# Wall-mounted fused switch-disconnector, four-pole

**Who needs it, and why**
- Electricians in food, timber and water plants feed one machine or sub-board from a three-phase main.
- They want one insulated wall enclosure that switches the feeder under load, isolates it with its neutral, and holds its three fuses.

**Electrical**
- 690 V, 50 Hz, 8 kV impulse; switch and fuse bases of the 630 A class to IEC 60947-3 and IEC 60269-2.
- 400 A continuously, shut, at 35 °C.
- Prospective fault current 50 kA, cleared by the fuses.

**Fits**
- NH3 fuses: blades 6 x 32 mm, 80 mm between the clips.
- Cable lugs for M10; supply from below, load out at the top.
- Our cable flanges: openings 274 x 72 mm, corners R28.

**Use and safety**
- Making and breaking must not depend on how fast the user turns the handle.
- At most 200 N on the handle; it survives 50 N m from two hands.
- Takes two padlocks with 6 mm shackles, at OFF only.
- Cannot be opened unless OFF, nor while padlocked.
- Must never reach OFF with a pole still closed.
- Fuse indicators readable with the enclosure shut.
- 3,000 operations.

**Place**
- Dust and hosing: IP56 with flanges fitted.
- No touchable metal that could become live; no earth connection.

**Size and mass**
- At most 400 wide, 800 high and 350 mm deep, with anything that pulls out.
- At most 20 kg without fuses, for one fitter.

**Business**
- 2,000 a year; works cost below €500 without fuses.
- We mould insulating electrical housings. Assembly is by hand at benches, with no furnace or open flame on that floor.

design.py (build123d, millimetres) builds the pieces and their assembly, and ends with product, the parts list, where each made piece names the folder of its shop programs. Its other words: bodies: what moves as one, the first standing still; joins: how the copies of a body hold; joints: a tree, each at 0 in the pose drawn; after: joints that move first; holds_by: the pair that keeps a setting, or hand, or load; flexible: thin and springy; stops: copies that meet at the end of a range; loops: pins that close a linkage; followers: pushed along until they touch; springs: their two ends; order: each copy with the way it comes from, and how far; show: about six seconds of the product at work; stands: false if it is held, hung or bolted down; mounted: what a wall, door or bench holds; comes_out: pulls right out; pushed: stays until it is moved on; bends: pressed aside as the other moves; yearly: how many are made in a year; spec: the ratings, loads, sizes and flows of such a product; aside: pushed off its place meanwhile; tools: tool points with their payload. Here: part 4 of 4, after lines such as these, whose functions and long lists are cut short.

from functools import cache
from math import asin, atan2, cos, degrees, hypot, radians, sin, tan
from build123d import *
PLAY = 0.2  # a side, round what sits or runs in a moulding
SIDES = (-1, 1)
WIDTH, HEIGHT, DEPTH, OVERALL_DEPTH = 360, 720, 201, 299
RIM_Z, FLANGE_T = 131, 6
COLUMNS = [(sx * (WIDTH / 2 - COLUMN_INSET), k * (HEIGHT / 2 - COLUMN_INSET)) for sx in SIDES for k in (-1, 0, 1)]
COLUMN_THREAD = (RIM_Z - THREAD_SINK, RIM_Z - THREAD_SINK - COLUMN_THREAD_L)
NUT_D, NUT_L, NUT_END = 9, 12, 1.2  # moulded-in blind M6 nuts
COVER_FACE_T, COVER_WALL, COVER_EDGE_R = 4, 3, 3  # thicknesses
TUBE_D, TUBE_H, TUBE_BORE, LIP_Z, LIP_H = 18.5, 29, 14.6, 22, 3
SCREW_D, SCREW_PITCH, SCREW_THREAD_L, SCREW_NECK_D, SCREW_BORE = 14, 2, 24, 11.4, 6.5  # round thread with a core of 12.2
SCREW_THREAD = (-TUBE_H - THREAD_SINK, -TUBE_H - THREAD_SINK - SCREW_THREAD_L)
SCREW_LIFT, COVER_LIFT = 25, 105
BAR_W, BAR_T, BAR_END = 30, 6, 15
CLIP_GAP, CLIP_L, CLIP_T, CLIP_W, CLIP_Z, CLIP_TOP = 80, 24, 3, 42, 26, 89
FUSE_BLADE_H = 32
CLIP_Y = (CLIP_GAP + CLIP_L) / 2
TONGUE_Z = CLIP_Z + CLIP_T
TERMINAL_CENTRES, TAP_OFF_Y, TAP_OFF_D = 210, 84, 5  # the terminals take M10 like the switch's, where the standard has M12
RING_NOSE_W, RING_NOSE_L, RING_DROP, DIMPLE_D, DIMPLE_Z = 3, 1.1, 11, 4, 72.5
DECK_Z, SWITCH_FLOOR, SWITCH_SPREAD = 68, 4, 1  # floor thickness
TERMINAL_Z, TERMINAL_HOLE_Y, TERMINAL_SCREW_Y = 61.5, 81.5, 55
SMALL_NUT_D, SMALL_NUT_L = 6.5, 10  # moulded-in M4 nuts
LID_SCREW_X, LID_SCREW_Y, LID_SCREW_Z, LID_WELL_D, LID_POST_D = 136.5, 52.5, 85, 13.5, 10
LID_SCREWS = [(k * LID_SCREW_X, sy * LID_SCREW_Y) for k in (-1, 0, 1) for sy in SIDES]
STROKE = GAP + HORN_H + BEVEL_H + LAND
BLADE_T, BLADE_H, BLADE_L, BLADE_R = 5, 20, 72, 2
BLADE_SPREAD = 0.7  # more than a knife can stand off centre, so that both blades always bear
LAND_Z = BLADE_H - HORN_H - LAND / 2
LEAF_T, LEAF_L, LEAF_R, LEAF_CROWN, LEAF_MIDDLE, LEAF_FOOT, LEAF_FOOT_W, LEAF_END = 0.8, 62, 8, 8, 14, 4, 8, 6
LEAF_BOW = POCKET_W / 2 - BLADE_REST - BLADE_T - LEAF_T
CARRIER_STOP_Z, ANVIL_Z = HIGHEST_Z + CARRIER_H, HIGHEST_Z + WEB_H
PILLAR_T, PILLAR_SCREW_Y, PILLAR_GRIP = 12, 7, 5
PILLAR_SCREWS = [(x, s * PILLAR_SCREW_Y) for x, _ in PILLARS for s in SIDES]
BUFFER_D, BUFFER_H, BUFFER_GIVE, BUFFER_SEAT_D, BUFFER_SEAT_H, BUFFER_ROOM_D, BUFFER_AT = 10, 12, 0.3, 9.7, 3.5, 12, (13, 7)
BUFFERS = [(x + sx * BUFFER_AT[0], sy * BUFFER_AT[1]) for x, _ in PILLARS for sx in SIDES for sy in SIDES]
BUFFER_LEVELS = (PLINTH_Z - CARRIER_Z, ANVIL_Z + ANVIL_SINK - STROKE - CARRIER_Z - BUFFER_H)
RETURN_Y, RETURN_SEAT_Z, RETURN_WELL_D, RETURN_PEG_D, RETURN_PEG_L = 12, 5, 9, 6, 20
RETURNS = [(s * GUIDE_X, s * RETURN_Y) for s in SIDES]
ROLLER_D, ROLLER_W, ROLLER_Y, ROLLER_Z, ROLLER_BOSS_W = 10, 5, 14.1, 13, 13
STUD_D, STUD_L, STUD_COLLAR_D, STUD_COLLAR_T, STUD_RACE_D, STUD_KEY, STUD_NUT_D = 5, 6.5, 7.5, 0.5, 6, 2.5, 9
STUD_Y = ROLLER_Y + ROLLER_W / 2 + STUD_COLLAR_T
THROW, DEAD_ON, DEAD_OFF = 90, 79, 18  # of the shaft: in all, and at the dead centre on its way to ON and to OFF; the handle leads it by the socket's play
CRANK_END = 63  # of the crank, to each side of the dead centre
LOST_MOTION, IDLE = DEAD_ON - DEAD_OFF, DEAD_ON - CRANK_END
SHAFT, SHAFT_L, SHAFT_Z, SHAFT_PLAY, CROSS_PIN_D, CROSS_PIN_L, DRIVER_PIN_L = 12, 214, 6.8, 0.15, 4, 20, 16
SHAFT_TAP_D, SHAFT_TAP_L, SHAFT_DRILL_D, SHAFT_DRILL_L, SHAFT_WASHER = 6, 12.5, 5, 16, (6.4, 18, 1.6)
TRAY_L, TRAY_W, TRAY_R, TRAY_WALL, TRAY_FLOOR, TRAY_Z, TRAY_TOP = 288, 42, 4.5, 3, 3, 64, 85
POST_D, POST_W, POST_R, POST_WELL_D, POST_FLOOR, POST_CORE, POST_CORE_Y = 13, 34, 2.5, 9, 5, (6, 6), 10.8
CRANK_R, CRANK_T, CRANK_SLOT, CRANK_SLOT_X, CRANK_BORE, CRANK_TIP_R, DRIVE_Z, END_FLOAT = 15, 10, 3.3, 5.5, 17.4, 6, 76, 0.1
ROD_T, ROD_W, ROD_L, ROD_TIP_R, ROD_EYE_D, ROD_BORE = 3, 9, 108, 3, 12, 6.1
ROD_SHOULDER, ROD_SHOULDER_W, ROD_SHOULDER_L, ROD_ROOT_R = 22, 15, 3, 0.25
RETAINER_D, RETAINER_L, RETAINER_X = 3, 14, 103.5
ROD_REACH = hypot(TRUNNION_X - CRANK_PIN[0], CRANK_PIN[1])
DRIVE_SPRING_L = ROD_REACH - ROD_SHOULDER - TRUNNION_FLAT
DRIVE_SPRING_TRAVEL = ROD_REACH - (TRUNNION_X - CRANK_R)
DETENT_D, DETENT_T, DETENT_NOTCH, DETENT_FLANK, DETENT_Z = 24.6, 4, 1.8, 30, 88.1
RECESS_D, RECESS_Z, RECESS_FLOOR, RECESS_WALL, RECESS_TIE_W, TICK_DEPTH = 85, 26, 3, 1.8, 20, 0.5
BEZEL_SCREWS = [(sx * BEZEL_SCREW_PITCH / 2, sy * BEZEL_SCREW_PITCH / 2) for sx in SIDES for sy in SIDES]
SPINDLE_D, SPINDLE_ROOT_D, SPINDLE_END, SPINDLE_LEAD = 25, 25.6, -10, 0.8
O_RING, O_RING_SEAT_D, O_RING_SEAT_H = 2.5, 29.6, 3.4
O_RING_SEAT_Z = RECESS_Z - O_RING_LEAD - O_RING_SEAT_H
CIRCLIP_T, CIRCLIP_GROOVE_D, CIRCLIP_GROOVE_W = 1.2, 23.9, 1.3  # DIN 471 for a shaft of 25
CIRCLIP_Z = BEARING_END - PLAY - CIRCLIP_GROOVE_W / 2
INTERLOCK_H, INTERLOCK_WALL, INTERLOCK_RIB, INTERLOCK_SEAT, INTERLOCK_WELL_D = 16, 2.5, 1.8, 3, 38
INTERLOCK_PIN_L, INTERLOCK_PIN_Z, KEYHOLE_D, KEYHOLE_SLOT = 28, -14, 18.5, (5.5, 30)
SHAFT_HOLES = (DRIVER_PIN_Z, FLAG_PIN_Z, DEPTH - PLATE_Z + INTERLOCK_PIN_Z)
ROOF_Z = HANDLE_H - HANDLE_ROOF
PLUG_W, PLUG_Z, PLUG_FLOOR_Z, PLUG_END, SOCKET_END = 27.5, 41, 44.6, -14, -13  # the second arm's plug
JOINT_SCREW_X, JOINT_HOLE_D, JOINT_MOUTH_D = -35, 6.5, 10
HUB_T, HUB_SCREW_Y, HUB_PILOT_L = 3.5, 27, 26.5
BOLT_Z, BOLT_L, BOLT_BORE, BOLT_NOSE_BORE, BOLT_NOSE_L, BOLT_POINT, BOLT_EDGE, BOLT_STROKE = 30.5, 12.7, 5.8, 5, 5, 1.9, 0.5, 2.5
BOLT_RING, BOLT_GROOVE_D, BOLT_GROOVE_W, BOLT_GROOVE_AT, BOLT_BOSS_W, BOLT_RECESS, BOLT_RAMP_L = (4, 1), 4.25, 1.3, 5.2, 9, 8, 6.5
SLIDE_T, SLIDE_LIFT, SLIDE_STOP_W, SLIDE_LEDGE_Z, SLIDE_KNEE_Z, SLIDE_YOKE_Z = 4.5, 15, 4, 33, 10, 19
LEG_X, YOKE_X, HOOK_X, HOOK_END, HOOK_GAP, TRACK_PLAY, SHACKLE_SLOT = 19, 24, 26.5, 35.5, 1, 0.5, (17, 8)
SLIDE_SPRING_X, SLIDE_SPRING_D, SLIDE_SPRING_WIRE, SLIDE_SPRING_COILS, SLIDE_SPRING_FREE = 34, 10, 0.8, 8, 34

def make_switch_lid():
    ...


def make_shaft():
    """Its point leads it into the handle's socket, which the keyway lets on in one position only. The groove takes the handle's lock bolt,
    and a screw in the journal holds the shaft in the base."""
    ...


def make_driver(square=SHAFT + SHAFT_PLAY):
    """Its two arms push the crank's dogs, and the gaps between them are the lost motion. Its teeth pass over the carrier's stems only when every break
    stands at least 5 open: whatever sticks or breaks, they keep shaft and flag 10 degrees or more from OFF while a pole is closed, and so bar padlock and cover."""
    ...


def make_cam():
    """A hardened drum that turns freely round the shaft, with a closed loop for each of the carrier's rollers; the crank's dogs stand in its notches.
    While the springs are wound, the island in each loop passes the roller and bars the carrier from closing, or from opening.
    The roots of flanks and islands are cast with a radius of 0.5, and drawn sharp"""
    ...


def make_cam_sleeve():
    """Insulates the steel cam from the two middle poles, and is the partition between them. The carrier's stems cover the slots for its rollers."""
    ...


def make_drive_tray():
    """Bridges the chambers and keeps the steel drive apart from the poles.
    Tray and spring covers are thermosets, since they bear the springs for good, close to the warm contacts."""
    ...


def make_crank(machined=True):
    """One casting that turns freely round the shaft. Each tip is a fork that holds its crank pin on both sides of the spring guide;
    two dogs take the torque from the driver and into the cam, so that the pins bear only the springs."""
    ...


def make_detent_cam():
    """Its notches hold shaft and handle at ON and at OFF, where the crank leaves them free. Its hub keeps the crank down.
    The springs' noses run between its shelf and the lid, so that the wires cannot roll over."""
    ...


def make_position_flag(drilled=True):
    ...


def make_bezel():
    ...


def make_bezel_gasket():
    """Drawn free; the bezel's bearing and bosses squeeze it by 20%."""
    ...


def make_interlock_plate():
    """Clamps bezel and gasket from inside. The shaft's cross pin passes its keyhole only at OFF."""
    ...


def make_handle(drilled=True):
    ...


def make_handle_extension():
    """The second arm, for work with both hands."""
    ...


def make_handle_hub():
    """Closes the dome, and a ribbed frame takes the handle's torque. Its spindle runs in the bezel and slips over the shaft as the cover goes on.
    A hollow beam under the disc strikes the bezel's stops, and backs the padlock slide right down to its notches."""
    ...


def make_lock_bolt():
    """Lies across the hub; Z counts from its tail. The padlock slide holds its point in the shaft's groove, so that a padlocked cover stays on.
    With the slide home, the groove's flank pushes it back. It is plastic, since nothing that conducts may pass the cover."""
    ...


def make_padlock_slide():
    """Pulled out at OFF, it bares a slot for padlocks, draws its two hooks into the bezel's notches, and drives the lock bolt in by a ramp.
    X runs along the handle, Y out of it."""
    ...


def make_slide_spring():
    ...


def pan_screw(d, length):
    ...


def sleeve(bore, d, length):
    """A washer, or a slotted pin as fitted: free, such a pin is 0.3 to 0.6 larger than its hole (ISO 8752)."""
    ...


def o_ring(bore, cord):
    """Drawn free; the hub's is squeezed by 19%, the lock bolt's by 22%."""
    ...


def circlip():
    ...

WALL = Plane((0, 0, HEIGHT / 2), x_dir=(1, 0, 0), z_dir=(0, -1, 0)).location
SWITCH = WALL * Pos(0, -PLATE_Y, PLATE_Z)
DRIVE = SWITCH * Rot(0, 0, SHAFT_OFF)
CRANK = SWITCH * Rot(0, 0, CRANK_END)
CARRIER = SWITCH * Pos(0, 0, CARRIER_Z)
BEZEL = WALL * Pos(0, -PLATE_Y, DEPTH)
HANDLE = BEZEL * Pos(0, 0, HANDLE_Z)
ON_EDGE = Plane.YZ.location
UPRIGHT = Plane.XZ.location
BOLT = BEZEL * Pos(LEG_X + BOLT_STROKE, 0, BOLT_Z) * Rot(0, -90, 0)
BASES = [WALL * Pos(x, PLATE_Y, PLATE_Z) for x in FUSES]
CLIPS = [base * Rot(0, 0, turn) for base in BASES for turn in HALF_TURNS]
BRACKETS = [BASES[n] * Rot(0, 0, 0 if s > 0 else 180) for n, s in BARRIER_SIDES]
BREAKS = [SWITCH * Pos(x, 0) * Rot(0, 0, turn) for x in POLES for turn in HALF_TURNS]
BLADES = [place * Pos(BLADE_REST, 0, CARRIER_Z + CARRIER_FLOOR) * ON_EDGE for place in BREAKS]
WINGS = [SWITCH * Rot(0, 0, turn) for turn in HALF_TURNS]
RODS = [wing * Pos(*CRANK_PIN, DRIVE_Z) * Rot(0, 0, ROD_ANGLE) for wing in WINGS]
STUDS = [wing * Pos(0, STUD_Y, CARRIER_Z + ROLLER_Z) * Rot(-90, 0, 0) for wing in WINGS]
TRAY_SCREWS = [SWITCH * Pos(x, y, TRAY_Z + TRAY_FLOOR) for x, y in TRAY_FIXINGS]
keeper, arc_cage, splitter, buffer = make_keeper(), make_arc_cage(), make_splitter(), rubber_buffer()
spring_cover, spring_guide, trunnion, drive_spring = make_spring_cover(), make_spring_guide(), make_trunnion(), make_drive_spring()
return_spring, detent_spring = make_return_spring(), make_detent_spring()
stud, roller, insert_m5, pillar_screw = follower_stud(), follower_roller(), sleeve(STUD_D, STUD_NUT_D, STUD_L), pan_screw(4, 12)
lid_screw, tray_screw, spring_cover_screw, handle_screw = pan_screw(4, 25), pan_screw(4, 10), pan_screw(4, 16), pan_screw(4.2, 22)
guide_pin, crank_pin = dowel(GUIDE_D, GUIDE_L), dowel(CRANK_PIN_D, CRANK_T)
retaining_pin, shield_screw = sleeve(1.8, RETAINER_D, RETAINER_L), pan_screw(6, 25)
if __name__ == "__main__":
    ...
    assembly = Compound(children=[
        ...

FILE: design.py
        *[CARRIER * Pos(x, y, z) * buffer for z in BUFFER_LEVELS for x, y in BUFFERS],  # Buffer
        *[place * insert_m5 for place in STUDS],  # Insert M5
        *[place * stud for place in STUDS],  # Follower stud
        *[place * roller for place in STUDS],  # Follower roller
        *[CARRIER * Pos(x, y, RETURN_SEAT_Z) * return_spring for x, y in RETURNS],  # Return spring
        SWITCH * make_cam_sleeve(),  # Cam sleeve-1
        CRANK * make_cam(),  # Cam-1
        DRIVE * make_shaft(),  # Shaft-1
        DRIVE * make_driver(),  # Driver-1
        DRIVE * make_position_flag(),  # Position flag-1
        DRIVE * Pos(0, DRIVER_PIN_L / 2, SHAFT_HOLES[0]) * UPRIGHT * sleeve(2.4, CROSS_PIN_D, DRIVER_PIN_L),  # Driver pin-1
        DRIVE * Pos(0, CROSS_PIN_L / 2, SHAFT_HOLES[1]) * UPRIGHT * sleeve(2.4, CROSS_PIN_D, CROSS_PIN_L),  # Cross pin-1
        DRIVE * Pos(0, INTERLOCK_PIN_L / 2, SHAFT_HOLES[2]) * UPRIGHT * sleeve(2.4, CROSS_PIN_D, INTERLOCK_PIN_L),  # Interlock pin-1
        DRIVE * Pos(0, 0, SHAFT_Z - SHAFT_WASHER[2]) * sleeve(*SHAFT_WASHER),  # Shaft washer-1
        DRIVE * Pos(0, 0, SHAFT_Z - SHAFT_WASHER[2]) * Rot(180, 0, 0) * pan_screw(6, 12),  # Shaft screw-1
        SWITCH * make_drive_tray(),  # Drive tray-1
        *[SWITCH * Pos(x, y, ANVIL_Z + PILLAR_GRIP) * pillar_screw for x, y in PILLAR_SCREWS],  # Pillar screw
        CRANK * make_crank(),  # Crank-1
        *[place * Pos(0, 0, -CRANK_T / 2) * crank_pin for place in RODS],  # Crank pin
        *[place * spring_guide for place in RODS],  # Spring guide
        *[place * Pos(ROD_SHOULDER, 0) * ON_EDGE * drive_spring for place in RODS],  # Drive spring
        *[place * Pos(ROD_REACH, 0) * trunnion for place in RODS],  # Trunnion
        *[place * Pos(RETAINER_X, 0, -RETAINER_L / 2) * retaining_pin for place in RODS],  # Retaining pin
        *[wing * spring_cover for wing in WINGS],  # Spring cover
        *[place * Pos(0, 0, POST_FLOOR) * spring_cover_screw for place in TRAY_SCREWS[:2]],  # Tray end screw
        *[place * tray_screw for place in TRAY_SCREWS[2:]],  # Tray screw
        DRIVE * make_detent_cam(),  # Detent cam-1
        *[wing * Pos(0, 0, DETENT_Z) * detent_spring for wing in WINGS],  # Detent spring
        SWITCH * make_switch_lid(),  # Switch lid-1
        *[SWITCH * Pos(x, y, LID_SCREW_Z) * lid_screw for x, y in LID_SCREWS],  # Lid screw

        BEZEL * make_bezel(),  # Bezel-1
        BEZEL * make_bezel_gasket(),  # Bezel gasket-1
        BEZEL * Pos(0, 0, -COVER_FACE_T - INTERLOCK_H) * make_interlock_plate(),  # Interlock plate-1
        *[BEZEL * Pos(x, y, -COVER_FACE_T - INTERLOCK_SEAT) * Rot(180, 0, 0) * handle_screw for x, y in BEZEL_SCREWS],  # Handle screw
        BEZEL * Pos(0, 0, O_RING_SEAT_Z + O_RING_SEAT_H / 2) * o_ring(SPINDLE_D, O_RING),  # Hub seal-1
        BEZEL * make_handle_hub(),  # Handle hub-1
        BOLT * make_lock_bolt(),  # Lock bolt-1
        BOLT * Pos(0, 0, BOLT_GROOVE_AT) * o_ring(*BOLT_RING),  # Bolt seal-1
        BEZEL * Pos(0, 0, CIRCLIP_Z - CIRCLIP_T / 2) * circlip(),  # Circlip-1
        HANDLE * make_handle(),  # Handle-1
        HANDLE * make_handle_extension(),  # Handle extension-1
        HANDLE * Pos(JOINT_SCREW_X, 0, PLUG_FLOOR_Z) * pan_screw(2.9, 9.5),  # Extension screw-1
        *[HANDLE * Pos(0, s * HUB_SCREW_Y, -HUB_T) * Rot(180, 0, 0) * handle_screw for s in SIDES],  # Handle screw
        HANDLE * UPRIGHT * make_padlock_slide(),  # Padlock slide-1
        HANDLE * Pos(SLIDE_SPRING_X, 0, SLIDE_LEDGE_Z) * make_slide_spring(),  # Slide spring-1
    ])


def copies(name, last, first=1):
    return [f"{name}-{k}" for k in range(first, last + 1)]


def point(place, x=0, y=0, z=0):
    return [round(v, 3) for v in (place * Pos(x, y, z)).position]


def way(place, x=0, y=0, z=0):
    return [round(v, 5) for v in (place * Pos(x, y, z)).position - place.position]


def made(name, material, finish, **more):
    return {name: {"folder": name.lower().replace(" ", "_"), "material": material, "finish": finish, **more}}


def thread(male, d, pitch, z0, z1, x=0, y=0):
    return {"male": male, "d": d, "pitch": pitch, "from": [x, y, z0], "to": [x, y, z1]}


def put(names, direction=None, travel=40):
    step = {"put": [names] if isinstance(names, str) else names}
    return {**step, "from": direction, "travel": travel} if direction else step


def group(name, *steps):
    return {"group": name, "steps": list(steps)}


def bolt_down(last, first=1):
    return [put(copies(f"Fixing {name}", last, first), side) for name, side in (("washer", FRONT), ("screw", FRONT), ("nut", BACK))]


FRONT, BACK = [0, -1, 0], [0, 1, 0]
ACROSS_SHAFT = way(DRIVE, y=1)
GREY, BLUE, BLACK = "#c9cbc6 plastic", "#3b4a7c plastic", "#26282b plastic"
TERMINALS = copies("Phase terminal", 6) + copies("Neutral terminal", 2)
FOLLOWER = {"bought": "needle bearing cam follower, roller 10 x 5, stud M5", "material": "bearing steel 100Cr6", "finish": "steel"}
KNIVES = copies("Fixed contact", 6) + copies("Neutral contact", 2)
TRIP = 2  # degrees past the dead centre, at which the springs overcome their friction
SWING = 2 * CRANK_END
SWITCHING = ((IDLE, 0, 0.3), (DEAD_ON + TRIP, CRANK_END + TRIP, 0.7), (DEAD_ON + TRIP, SWING, 0.5), (THROW, SWING, 0.3),
             (DEAD_OFF + CRANK_END, SWING, 0.3), (DEAD_OFF - TRIP, CRANK_END - TRIP, 0.7), (DEAD_OFF - TRIP, 0, 0.5), (0, 0, 0.3))
UNSCREWED = {f"cover screw {k}": SCREW_LIFT / SCREW_PITCH * 360 for k in range(1, 7)}
CARRIED = {name: (SCREW_LIFT + COVER_LIFT) / SCREW_PITCH * 360 for name in UNSCREWED}

# Supply: 690 V, 630 A (445 A for good with the cover on), three phases and neutral, on the lower switch terminals. Bars carry all of it; there is no wiring.
# The fitter puts in three NH3 fuses. The enclosure is totally insulated and has no earth; with the cover off, a shield still covers the live supply terminals.
product = {
    "name": "Enclosed four-pole switch-disconnector 630 A with three NH3 fuse bases",
    "yearly": 2000,
    "pieces": {
        **made("Box", "SMC", GREY, threads=[thread(False, SCREW_D, SCREW_PITCH, *COLUMN_THREAD, *at) for at in COLUMNS]),
        **made("Cover", "PC", "clear #aab2cc plastic", threads=[thread(False, SCREW_D, SCREW_PITCH, LIP_Z, LIP_Z - LIP_H, *at) for at in COLUMNS]),
        **made("Cover seal", "foam", "#3a3b3d foam"),  # polyurethane with a closed skin
        **made("Cover screw", "PA6-GF30", "#27305e plastic", threads=[thread(True, SCREW_D, SCREW_PITCH, *SCREW_THREAD)]),
        **made("Switch plate", "GPO-3 laminate", GREY),
        **made("Fuse plate", "GPO-3 laminate", GREY),
        **made("Fuse base", "BMC", BLACK),
        **made("Fuse clip", "copper ETP", "silver"),
        **made("Clip spring", "spring steel", "zinc steel"),
        **made("Fuse tongue", "copper ETP", "silver"),
        **made("Pressure plate", "spring steel", "blackened steel"),
        **made("Barrier", "GPO-3 laminate", "#9b9d9c plastic"),
        **made("Barrier bracket", "steel DC01", "zinc steel", set=True),
        **made("Link", "copper ETP", "tin"),
        **made("Switch base", "BMC", "#d8d9d6 plastic"),
        **made("Switch lid", "PC V0", "clear #7f7fd0 plastic"),
        **made("Terminal shield", "PC V0", "clear #7f7fd0 plastic"),
        **made("Phase terminal", "copper ETP", "silver"),
        **made("Neutral terminal", "copper ETP", "silver"),
        **made("Fixed contact", "copper ETP", "silver"),
        **made("Neutral contact", "copper ETP", "silver"),
        **made("Moving contact", "copper ETP", "silver"),
        **made("Leaf spring", "stainless spring steel 301", "stainless steel", flexible=True),
        **made("Carrier", "SMC", GREY),
        **made("Keeper", "PBT-GF30 V0", GREY),
        **made("Arc cage", "PA6-GF30 V0", "#8b8d8e plastic"),
        **made("Splitter", "steel DC01", "zinc steel", set=True),
        **made("Shaft", "steel C45", "zinc steel", threads=[thread(False, SHAFT_TAP_D, 1, SHAFT_Z, SHAFT_Z + SHAFT_TAP_L)]),
        **made("Driver", "alloy steel 42CrMo4", "blackened steel"),
        **made("Cam", "alloy steel 42CrMo4", "blackened steel"),
        **made("Cam sleeve", "PBT-GF30 V0", BLACK),
        **made("Return spring", "spring steel", "blackened steel"),
        **made("Detent cam", "PBT-GF30 V0", BLACK),
        **made("Detent spring", "spring steel", "blackened steel", flexible=True),
        **made("Position flag", "PBT-GF30 V0", "white plastic"),
        **made("Drive tray", "SMC", BLACK),
        **made("Spring cover", "SMC", "#b4b6ba plastic"),
        **made("Crank", "alloy steel 42CrMo4", "blackened steel"),
        **made("Spring guide", "case-hardening steel 16MnCr5", "blackened steel"),
        **made("Trunnion", "free-cutting steel 11SMnPb30", "zinc steel"),
        **made("Drive spring", "spring steel", "blackened steel"),
        **made("Bezel", "PA6-GF30", BLUE),
        **made("Bezel gasket", "rubber EPDM", "black rubber"),
        **made("Interlock plate", "PA6-GF30", BLUE),
        **made("Handle hub", "PA6-GF30", BLUE),
        **made("Handle", "PA6-GF30", BLUE),
        **made("Handle extension", "PA6-GF30", BLUE),
        **made("Padlock slide", "PA6-GF30", BLUE),
        **made("Lock bolt", "acetal (POM)", BLACK),
        **made("Slide spring", "stainless steel 304", "stainless steel"),  # hard-drawn spring wire 1.4310
        "Insert M6": {"bought": "knurled blind moulded-in brass insert M6 x 12", "material": "brass", "finish": "brass", "threads": [thread(False, 6, 1, NUT_L, NUT_END)]},
        "Insert M4": {"bought": "knurled blind moulded-in brass insert M4 x 10", "material": "brass", "finish": "brass", "threads": [thread(False, 4, 0.7, SMALL_NUT_L, NUT_END)]},
        "Insert M5": {"bought": "knurled moulded-in brass insert M5 x 6.5", "material": "brass", "finish": "brass", "threads": [thread(False, STUD_D, 0.8, 0, STUD_L)]},
        "Follower stud": {**FOLLOWER, "threads": [thread(True, STUD_D, 0.8, 0, STUD_L)]},
        "Follower roller": FOLLOWER,
        # Plate, lid, tray, pillar and shaft screws, the followers' studs and the shield screws' lower nuts have no spring washer;
        # these screws and studs come with a locking patch to DIN 267-28
        "Plate screw": {"bought": "slotted cheese head screw ISO 1207 M6 x 16", "material": "steel", "finish": "zinc steel", "threads": [thread(True, 6, 1, 0, -16)]},
        "Rating label": {"bought": "self-adhesive polyester label 52 x 18", "material": "PET", "finish": "#8f9190 plastic"},
        "Fixing screw": {"bought": "ISO7045 M6x20"},
        "Shield screw": {"bought": "ISO7045 M6x25"},
        "Fixing washer": {"bought": "conical spring washer M6, 14 x 1.5", "material": "spring steel", "finish": "zinc steel"},
        "Fixing nut": {"bought": "ISO4032 M6"},
        "Clip screw": {"bought": "ISO4762 M8x25"},
        "Clip washer": {"bought": "conical spring washer M8, 16 x 1.4", "material": "spring steel", "finish": "zinc steel"},
        "Clip seat washer": {"bought": "hardened plain washer M8, 8.4 x 21 x 2", "material": "steel", "finish": "zinc steel"},
        "Clip sleeve": {"bought": "steel spacer sleeve for M8, 8.4 x 16 x 4", "material": "steel", "finish": "zinc steel"},
        "Clip nut": {"bought": "ISO4032 M8"},
        "Link bolt": {"bought": "ISO4017 M10x25", "finish": "zinc steel"},
        "Link washer": {"bought": "conical spring washer M10, 20 x 1.6", "material": "spring steel", "finish": "zinc steel"},
        "Link nut": {"bought": "ISO4032 M10", "finish": "zinc steel"},
        "Terminal screw": {"bought": "ISO7045 M6x16"},
        "Terminal washer": {"bought": "serrated conical washer M6, 10 x 0.7", "material": "spring steel", "finish": "zinc steel"},
        "Lid screw": {"bought": "ISO7045 M4x25"},
        "Tray screw": {"bought": "ISO7045 M4x10"},
        "Pillar screw": {"bought": "ISO7045 M4x12"},
        "Tray end screw": {"bought": "ISO7045 M4x16"},
        "Shaft screw": {"bought": "ISO7045 M6x12"},
        "Shaft washer": {"bought": "large plain washer ISO 7093 M6, 6.4 x 18 x 1.6", "material": "steel", "finish": "zinc steel"},
        "Buffer": {"bought": "rubber buffer 10 x 12, high-damping HNBR 90 Shore A", "material": "rubber HNBR", "finish": "black rubber"},
        "Guide pin": {"bought": "ISO2338 10x65"},
        "Crank pin": {"bought": "hardened dowel pin ISO 8734 6 x 10", "material": "bearing steel 100Cr6", "finish": "steel"},
        "Driver pin": {"bought": "slotted pin ISO 8752 4 x 16", "material": "spring steel", "finish": "blackened steel"},
        "Cross pin": {"bought": "slotted pin ISO 8752 4 x 20", "material": "spring steel", "finish": "blackened steel"},
        "Retaining pin": {"bought": "slotted pin ISO 8752 3 x 14", "material": "spring steel", "finish": "blackened steel"},
        "Interlock pin": {"bought": "slotted pin ISO 8752 4 x 28", "material": "spring steel", "finish": "blackened steel"},
        "Handle screw": {"bought": "TAPPING 4.2x22"},
        "Extension screw": {"bought": "TAPPING 2.9x9.5", "finish": "blackened steel"},
        "Hub seal": {"bought": "ORING 25x2.5"},
        "Bolt seal": {"bought": "ORING 4x1"},
        "Circlip": {"bought": "circlip DIN 471 25 x 1.2", "material": "spring steel", "finish": "blackened steel", "flexible": True},
    },
    "bodies": {
        "frame": ["Box-1"],
        "drive": ["Shaft-1", "Driver-1", "Driver pin-1", "Detent cam-1", "Position flag-1", "Cross pin-1", "Interlock pin-1", "Shaft washer-1", "Shaft screw-1"],
        "crank": ["Crank-1", *copies("Crank pin", 2), "Cam-1"],
        "carrier": ["Carrier-1", *copies("Keeper", 4), *copies("Buffer", 16), *copies("Insert M5", 2), *copies("Follower stud", 2)],
        **{f"roller {k}": [f"Follower roller-{k}"] for k in (1, 2)},
        **{f"contact {k}": [f"Moving contact-{k}"] for k in range(1, 9)},
        **{f"guide {k}": [f"Spring guide-{k}", f"Retaining pin-{k}"] for k in (1, 2)},
        **{f"trunnion {k}": [f"Trunnion-{k}"] for k in (1, 2)},
        "cover": ["Cover-1", "Cover seal-1", "Bezel-1", "Bezel gasket-1", "Interlock plate-1", "Hub seal-1", *copies("Handle screw", 4)],
        "handle": ["Handle-1", "Handle extension-1", "Extension screw-1", "Handle hub-1", "Circlip-1", "Slide spring-1", *copies("Handle screw", 6, 5)],
        "padlock slide": ["Padlock slide-1"],
        "lock bolt": ["Lock bolt-1", "Bolt seal-1"],
        **{f"cover screw {k}": [f"Cover screw-{k}"] for k in range(1, 7)},
    },
    "joins": [
        *[["Box-1", insert, "overmould"] for insert in copies("Insert M6", 8)],
        *[["Switch base-1", insert, "overmould"] for insert in copies("Insert M6", 16, 9) + copies("Insert M4", 14)],
        *[["Carrier-1", insert, "overmould"] for insert in copies("Insert M5", 2)],
        ["Cover seal-1", "Cover-1", "glue"],
        ["Rating label-1", "Switch plate-1", "glue"],
        # Resistance-brazed in seconds with a self-fluxing silver filler, without furnace or flame; a water-cooled jaw keeps the bolted end hard
        *[[*pair, "solder"] for pair in zip(KNIVES, TERMINALS)],
        *[[f"Splitter-{k + 1}", f"Arc cage-{k // 3 + 1}", "stake"] for k in range(24)],
        *[[name, "Carrier-1", "press"] for name in copies("Keeper", 4) + copies("Buffer", 16)],
        *[[pin, "Crank-1", "press"] for pin in copies("Crank pin", 2)],
        *[[f"Retaining pin-{k}", f"Spring guide-{k}", "press"] for k in (1, 2)],
        *[[pin, "Shaft-1", "press"] for pin in ("Driver pin-1", "Cross pin-1", "Interlock pin-1")],
        *[[f"Clip spring-{k}", f"Fuse clip-{k}", "snap"] for k in range(1, 7)],
        *[[f"Barrier bracket-{k}", f"Barrier-{k}", "stake"] for k in range(1, 4)],  # the lugs are folded over, not upset
        ["Circlip-1", "Handle hub-1", "snap"],
    ],
    "joints": [
        {"name": "cover", "type": "slide", "on": "frame", "moves": "cover", "at": point(WALL, z=RIM_Z), "axis": FRONT, "range": [0, COVER_LIFT], "comes_out": True, "after": CARRIED},
        *[{"name": name, "type": "screw", "on": "frame", "moves": name, "at": point(WALL, *at, RIM_Z), "axis": FRONT, "pitch": SCREW_PITCH, "range": [0, turns], "comes_out": True}
          for (name, turns), at in zip(CARRIED.items(), COLUMNS)],
        {"name": "handle", "type": "hinge", "on": "frame", "moves": "drive", "at": point(SWITCH, z=DECK_Z), "axis": BACK, "range": [0, THROW], "after": {"snap": 0},
         "holds_by": ["Detent spring-1", "Detent cam-1"]},
        # The lost motion: past their dead centre the springs throw the crank ahead of the driver, whatever the hand does
        {"name": "snap", "type": "hinge", "on": "drive", "moves": "crank", "at": point(SWITCH, z=DRIVE_Z), "axis": BACK, "range": [-IDLE, LOST_MOTION - IDLE],
         "after": {"handle": DEAD_OFF + CRANK_END}},
        # The handle turns with the keyed square shaft, and slides off it when its bearing in the cover draws it away
        {"name": "coupling", "type": "slide", "on": "drive", "moves": "handle", "at": point(BEZEL), "axis": FRONT, "range": [0, COVER_LIFT], "comes_out": True},
        {"name": "padlock slide", "type": "slide", "on": "handle", "moves": "padlock slide", "at": point(HANDLE, LEG_X), "axis": FRONT, "range": [0, SLIDE_LIFT]},
        {"name": "lock bolt", "type": "slide", "on": "handle", "moves": "lock bolt", "at": point(BOLT), "axis": way(BOLT, z=1), "range": [0, BOLT_STROKE + PLAY]},
        # The carrier ends its stroke, and the crank's swing, on its buffers, which give a little under the drive springs
        {"name": "carrier", "type": "slide", "on": "frame", "moves": "carrier", "at": point(CARRIER), "axis": FRONT, "range": [-BUFFER_GIVE, STROKE + BUFFER_GIVE]},
        *[{"name": f"roller {k}", "type": "hinge", "on": "carrier", "moves": f"roller {k}", "at": point(place, z=ROLLER_Y - STUD_Y), "axis": way(place, z=1)} for k, place in enumerate(STUDS, 1)],
        *[{"name": f"contact {k}", "type": "slide", "on": "carrier", "moves": f"contact {k}", "at": point(place), "axis": way(place, z=1), "range": [0, BLADE_SPREAD]}
          for k, place in enumerate(BLADES, 1)],
        *[{"name": f"guide {k}", "type": "hinge", "on": "crank", "moves": f"guide {k}", "at": point(place), "axis": BACK} for k, place in enumerate(RODS, 1)],
        *[{"name": f"trunnion {k}", "type": "slide", "on": f"guide {k}", "moves": f"trunnion {k}", "at": point(place, ROD_REACH), "axis": way(place, -1),
           "range": [0, DRIVE_SPRING_TRAVEL]} for k, place in enumerate(RODS, 1)],
    ],

    "loops": [
        {"between": ["handle", "cover"], "at": point(BEZEL, z=RECESS_Z / 2), "axis": BACK},
        *[{"between": [f"trunnion {k}", "frame"], "at": point(place, ROD_REACH), "axis": BACK} for k, place in enumerate(RODS, 1)],
    ],
    "followers": [
        {"joint": "carrier", "between": ["Follower roller-1", "Cam-1"], "pushed": True},
        {"joint": "lock bolt", "between": ["Lock bolt-1", "Padlock slide-1", "Shaft-1"], "pushed": True},
        *[{"joint": f"contact {k}", "between": [f"Moving contact-{k}", name], "toward": -1} for k, name in enumerate(KNIVES, 1)],
    ],
    "stops": [
        *[{"joint": "handle", "at": at, "between": ["Handle hub-1", "Bezel-1"]} for at in (0, THROW)],
        *[{"joint": "snap", "at": at - IDLE, "between": ["Crank-1", "Driver-1"]} for at in (0, LOST_MOTION)],
        {"joint": "cover", "at": 0, "between": ["Cover-1", "Box-1"]},
        {"joint": "padlock slide", "at": 0, "between": ["Padlock slide-1", "Handle hub-1"]},
        {"joint": "padlock slide", "at": SLIDE_LIFT, "between": ["Padlock slide-1", "Handle-1"]},
    ],
    "springs": [
        *[{"copy": f"Leaf spring-{k}", "from": ["carrier", point(place, 0, LAND_Z, BLADE_T + LEAF_BOW + LEAF_T)], "to": [f"contact {k}", point(place, LEAF_L / 2, LAND_Z, BLADE_T)]}
          for k, place in enumerate(BLADES, 1)],
        *[{"copy": f"Drive spring-{k}", "from": [f"guide {k}", point(place, ROD_SHOULDER)], "to": [f"trunnion {k}", point(place, ROD_SHOULDER + DRIVE_SPRING_L)]}
          for k, place in enumerate(RODS, 1)],
        *[{"copy": f"Return spring-{k}", "from": ["carrier", point(CARRIER, *at, RETURN_SEAT_Z)], "to": ["frame", point(SWITCH, *at, TRAY_Z)]} for k, at in enumerate(RETURNS, 1)],
        {"copy": "Slide spring-1", "from": ["padlock slide", point(HANDLE, SLIDE_SPRING_X, 0, SLIDE_LEDGE_Z)], "to": ["handle", point(HANDLE, SLIDE_SPRING_X, 0, ROOF_Z)]},
    ],
    "bends": [[name, "Detent cam-1"] for name in copies("Detent spring", 2)],
    "tools": [{"on": f"Fuse base-{k}", "at": point(place, z=CLIP_TOP - FUSE_BLADE_H / 2), "payload_kg": 1} for k, place in enumerate(BASES, 1)],  # one NH3 fuse each
    "order": [
        *[group(f"terminal {k}", put(name), put(KNIVES[k - 1], BACK, 20)) for k, name in enumerate(TERMINALS, 1)],
        *[group(f"chute {k}", put(f"Arc cage-{k}"), put(copies("Splitter", 3 * k, 3 * k - 2), way(place, y=-1), 25)) for k, place in enumerate(BREAKS, 1)],
        group("carrier",
              put("Carrier-1"), *[put(f"Insert M5-{k}", way(place, z=1)) for k, place in enumerate(STUDS, 1)],
              *[put(copies(name, 8), way(CARRIER, y=1), BLADE_L) for name in ("Moving contact", "Leaf spring")],
              put(copies("Keeper", 4), BACK), put(copies("Buffer", 8), BACK), put(copies("Buffer", 16, 9), FRONT),
              *[{"put": [f"Follower stud-{k}", f"Follower roller-{k}"], "path": [way(place, z=-ROLLER_D), way(WALL, z=60)]} for k, place in enumerate(STUDS, 1)]),
        group("shaft", put("Shaft-1"), put("Driver pin-1", ACROSS_SHAFT), put("Driver-1", BACK, 70)),
        *[group(f"spring pack {k}", put(f"Spring guide-{k}"), put(f"Drive spring-{k}", way(place, 1), ROD_L), put(f"Trunnion-{k}", way(place, 1)), put(f"Retaining pin-{k}", FRONT))
          for k, place in enumerate(RODS, 1)],
        group("crank", put("Crank-1"), *[put(f"@spring pack {k}", way(place, 1)) for k, place in enumerate(RODS, 1)], put(copies("Crank pin", 2), FRONT)),
        group("switch",
              put("Switch base-1"), put(copies("Insert M6", 16, 9) + copies("Insert M4", 14), FRONT),
              put(copies("Guide pin", 2), FRONT, 80), *[put(f"@chute {k}", FRONT, 80) for k in range(1, 9)],
              put("@carrier", FRONT, 80), *[put(f"@terminal {k}", FRONT, 80) for k in range(1, 9)],
              put(copies("Terminal washer", 8), FRONT), put(copies("Terminal screw", 8), FRONT),
              put("Cam sleeve-1", FRONT, 80), put("Cam-1", FRONT, 80), put(copies("Return spring", 2), FRONT, 80),
              put("Drive tray-1", FRONT), put(copies("Tray screw", 2) + copies("Pillar screw", 4), FRONT),
              put("@shaft", FRONT, 90), put("Shaft washer-1", BACK), put("Shaft screw-1", BACK), put("@crank", FRONT, 170),
              put(copies("Spring cover", 2), FRONT), put(copies("Tray end screw", 2), FRONT), put("Detent cam-1", FRONT, 150), put(copies("Detent spring", 2), FRONT),
              put("Switch lid-1", FRONT, 170), put(copies("Lid screw", 6), FRONT),
              put("Position flag-1", FRONT, 150), put(["Cross pin-1", "Interlock pin-1"], ACROSS_SHAFT),
              put(copies("Link washer", 9, 7), BACK, 90), put(copies("Link bolt", 3), BACK, 90),
              *[put(copies(name, 3), FRONT) for name in ("Link", "Link washer", "Link nut")]),
        *[group(f"clip {k}", put(f"Fuse clip-{k}"), {"put": [f"Clip spring-{k}"], "path": [way(place, z=-RING_DROP), way(place, CLIP_W)]})
          for k, place in enumerate(CLIPS, 1)],
        *[group(f"barrier {k}", put(f"Barrier bracket-{k}"), put(f"Barrier-{k}", way(place, 1))) for k, place in enumerate(BRACKETS, 1)],
        *[group(f"base {n}",
                put(f"Fuse base-{n}"),
                *[step for k in (2 * n - 1, 2 * n) for step in (
                    put(f"Clip sleeve-{k}", FRONT), put(f"@clip {k}", FRONT), put(f"Fuse tongue-{k}", way(CLIPS[k - 1], y=1), 60),
                    *[{"put": [f"{name}-{k}"], "path": [way(CLIPS[k - 1], y=-35), way(WALL, z=60)]} for name in ("Pressure plate", "Clip nut")],
                    put(f"Clip seat washer-{k}", BACK), put(f"Clip washer-{k}", BACK), put(f"Clip screw-{k}", BACK, 50))],
                *[put(f"@barrier {k}", BACK, 150) for k in brackets],
                put(f"Link washer-{n + 9}", BACK, 60), put(f"Link bolt-{n + 3}", BACK, 60))
          for n, brackets in ((1, (1,)), (2, ()), (3, (2, 3)))],
        group("lower plate", put("Switch plate-1"), put("Rating label-1", FRONT), put("@switch", FRONT), *bolt_down(4),
              put(copies("Shield screw", 4), BACK), put(copies("Fixing nut", 14, 11), FRONT), put("Terminal shield-1", FRONT, 120),
              put(copies("Fixing washer", 14, 11), FRONT), put(copies("Fixing nut", 18, 15), FRONT)),
        group("upper plate", put("Fuse plate-1"), *[put(f"@base {n}", FRONT, 150) for n in (1, 2, 3)], *bolt_down(10, 5)),
        group("lock bolt", put("Lock bolt-1"), put("Bolt seal-1", way(BOLT, z=1), 15)),
        group("hub",
              put("Handle hub-1"), put("@lock bolt", way(BOLT, z=-1)),
              {**put("Padlock slide-1", FRONT), "aside": {name: way(BOLT, z=BOLT_STROKE) for name in ("Lock bolt-1", "Bolt seal-1")}}),
        group("handle",
              put("Handle-1"), put("Handle extension-1", way(HANDLE, -1)), put("Extension screw-1", FRONT),
              put("Slide spring-1", BACK, 70), put("@hub", BACK, 70), put(copies("Handle screw", 6, 5), BACK)),
        group("cover",
              put("Cover-1"), put("Cover seal-1", BACK), put("Bezel gasket-1", FRONT), put("Bezel-1", FRONT), put("Hub seal-1", FRONT),
              put("@handle", FRONT, 60), put("Circlip-1", BACK, 80), put("Interlock plate-1", BACK, 80), put(copies("Handle screw", 4), BACK, 90),
              put(copies("Cover screw", 6), FRONT, 90)),
        put("Box-1"), put(copies("Insert M6", 8), FRONT, 140),
        put("@upper plate", FRONT, 140), put("@lower plate", FRONT, 140), put(copies("Plate screw", 8), FRONT, 140),
        put(copies("Link washer", 6, 4), FRONT, 120), put(copies("Link nut", 6, 4), FRONT, 120),
        put("@cover", FRONT, 120),
    ],
    "show": [
        *[{"move": {"handle": handle, "snap": crank - handle}, "seconds": seconds} for handle, crank, seconds in SWITCHING],
        {"move": {"padlock slide": SLIDE_LIFT}, "seconds": 0.5},
        {"move": {"padlock slide": 0}, "seconds": 0.4},
        {"move": UNSCREWED, "seconds": 1},
        {"move": {"cover": COVER_LIFT, **CARRIED}, "seconds": 1.3},
    ],
    "stands": False,
    "mounted": ["Box-1"],
    "spec": {
        "size": [WIDTH, OVERALL_DEPTH, HEIGHT],
        "grams": 17800,
        # 630 A is Ith, the rating of switch and fuse bases in free air. Closed, the box sheds about 160 W at a rise of 40 K:
        # the enclosed thermal current Ithe, which the rating label also gives, is 445 A at 35 C, an estimate
        "volts": 690, "amps": 630, "amps_enclosed": 445, "hz": 50, "cooling": "AN",
        "ka": 50, "bil_kv": 8,  # estimates; the fault current is the prospective one, which the fuses cut off
        "watts_lost": 175,  # at 630 A, with about 150 micro-ohms in each hot phase; three fuses add 145. At 445 A all of it is 160
        "ip": 56,  # once the fitter has closed both end openings with flanges, and the drain hole with its valve
        "mates": [*[[f"Fuse clip-{2 * k - 1}", "NH3 base", point(place, z=CLIP_TOP - FUSE_BLADE_H), way(place, y=1)] for k, place in enumerate(BASES, 1)],
                  *[[TERMINALS[k], "lug M10", point(BREAKS[k], 0, TERMINAL_HOLE_Y, TERMINAL_Z + BAR_T), FRONT] for k in (1, 3, 5, 6, 7)],
                  *[[f"Fuse tongue-{k + 1}", "lug M10", point(CLIPS[k], 0, TERMINAL_CENTRES / 2, TONGUE_Z + BAR_T), FRONT] for k in (0, 2, 4)]],
        "swap": {"pull": FRONT, "grip": "Handle-1", "release": "cover screws", "live": False, "tools": True},
        "loads": [{"joint": "handle", "newtons": 200}, {"joint": "handle", "newton_metres": 50},  # one hand at an arm's end, and a hand at each
                  {"on": "Fuse clip-1", "newtons": 200, "way": FRONT, "at": point(CLIPS[0], 0, CLIP_Y, DIMPLE_Z)}],  # IEC 60269-2, half the greatest pull on an NH3 fuse
        "work": [{"drive": "snap", "by": "spring", "out": "carrier", "travel": STROKE, "newtons": 330}],  # on the knives' bevels, which take 280; 145 beyond them
    },
}
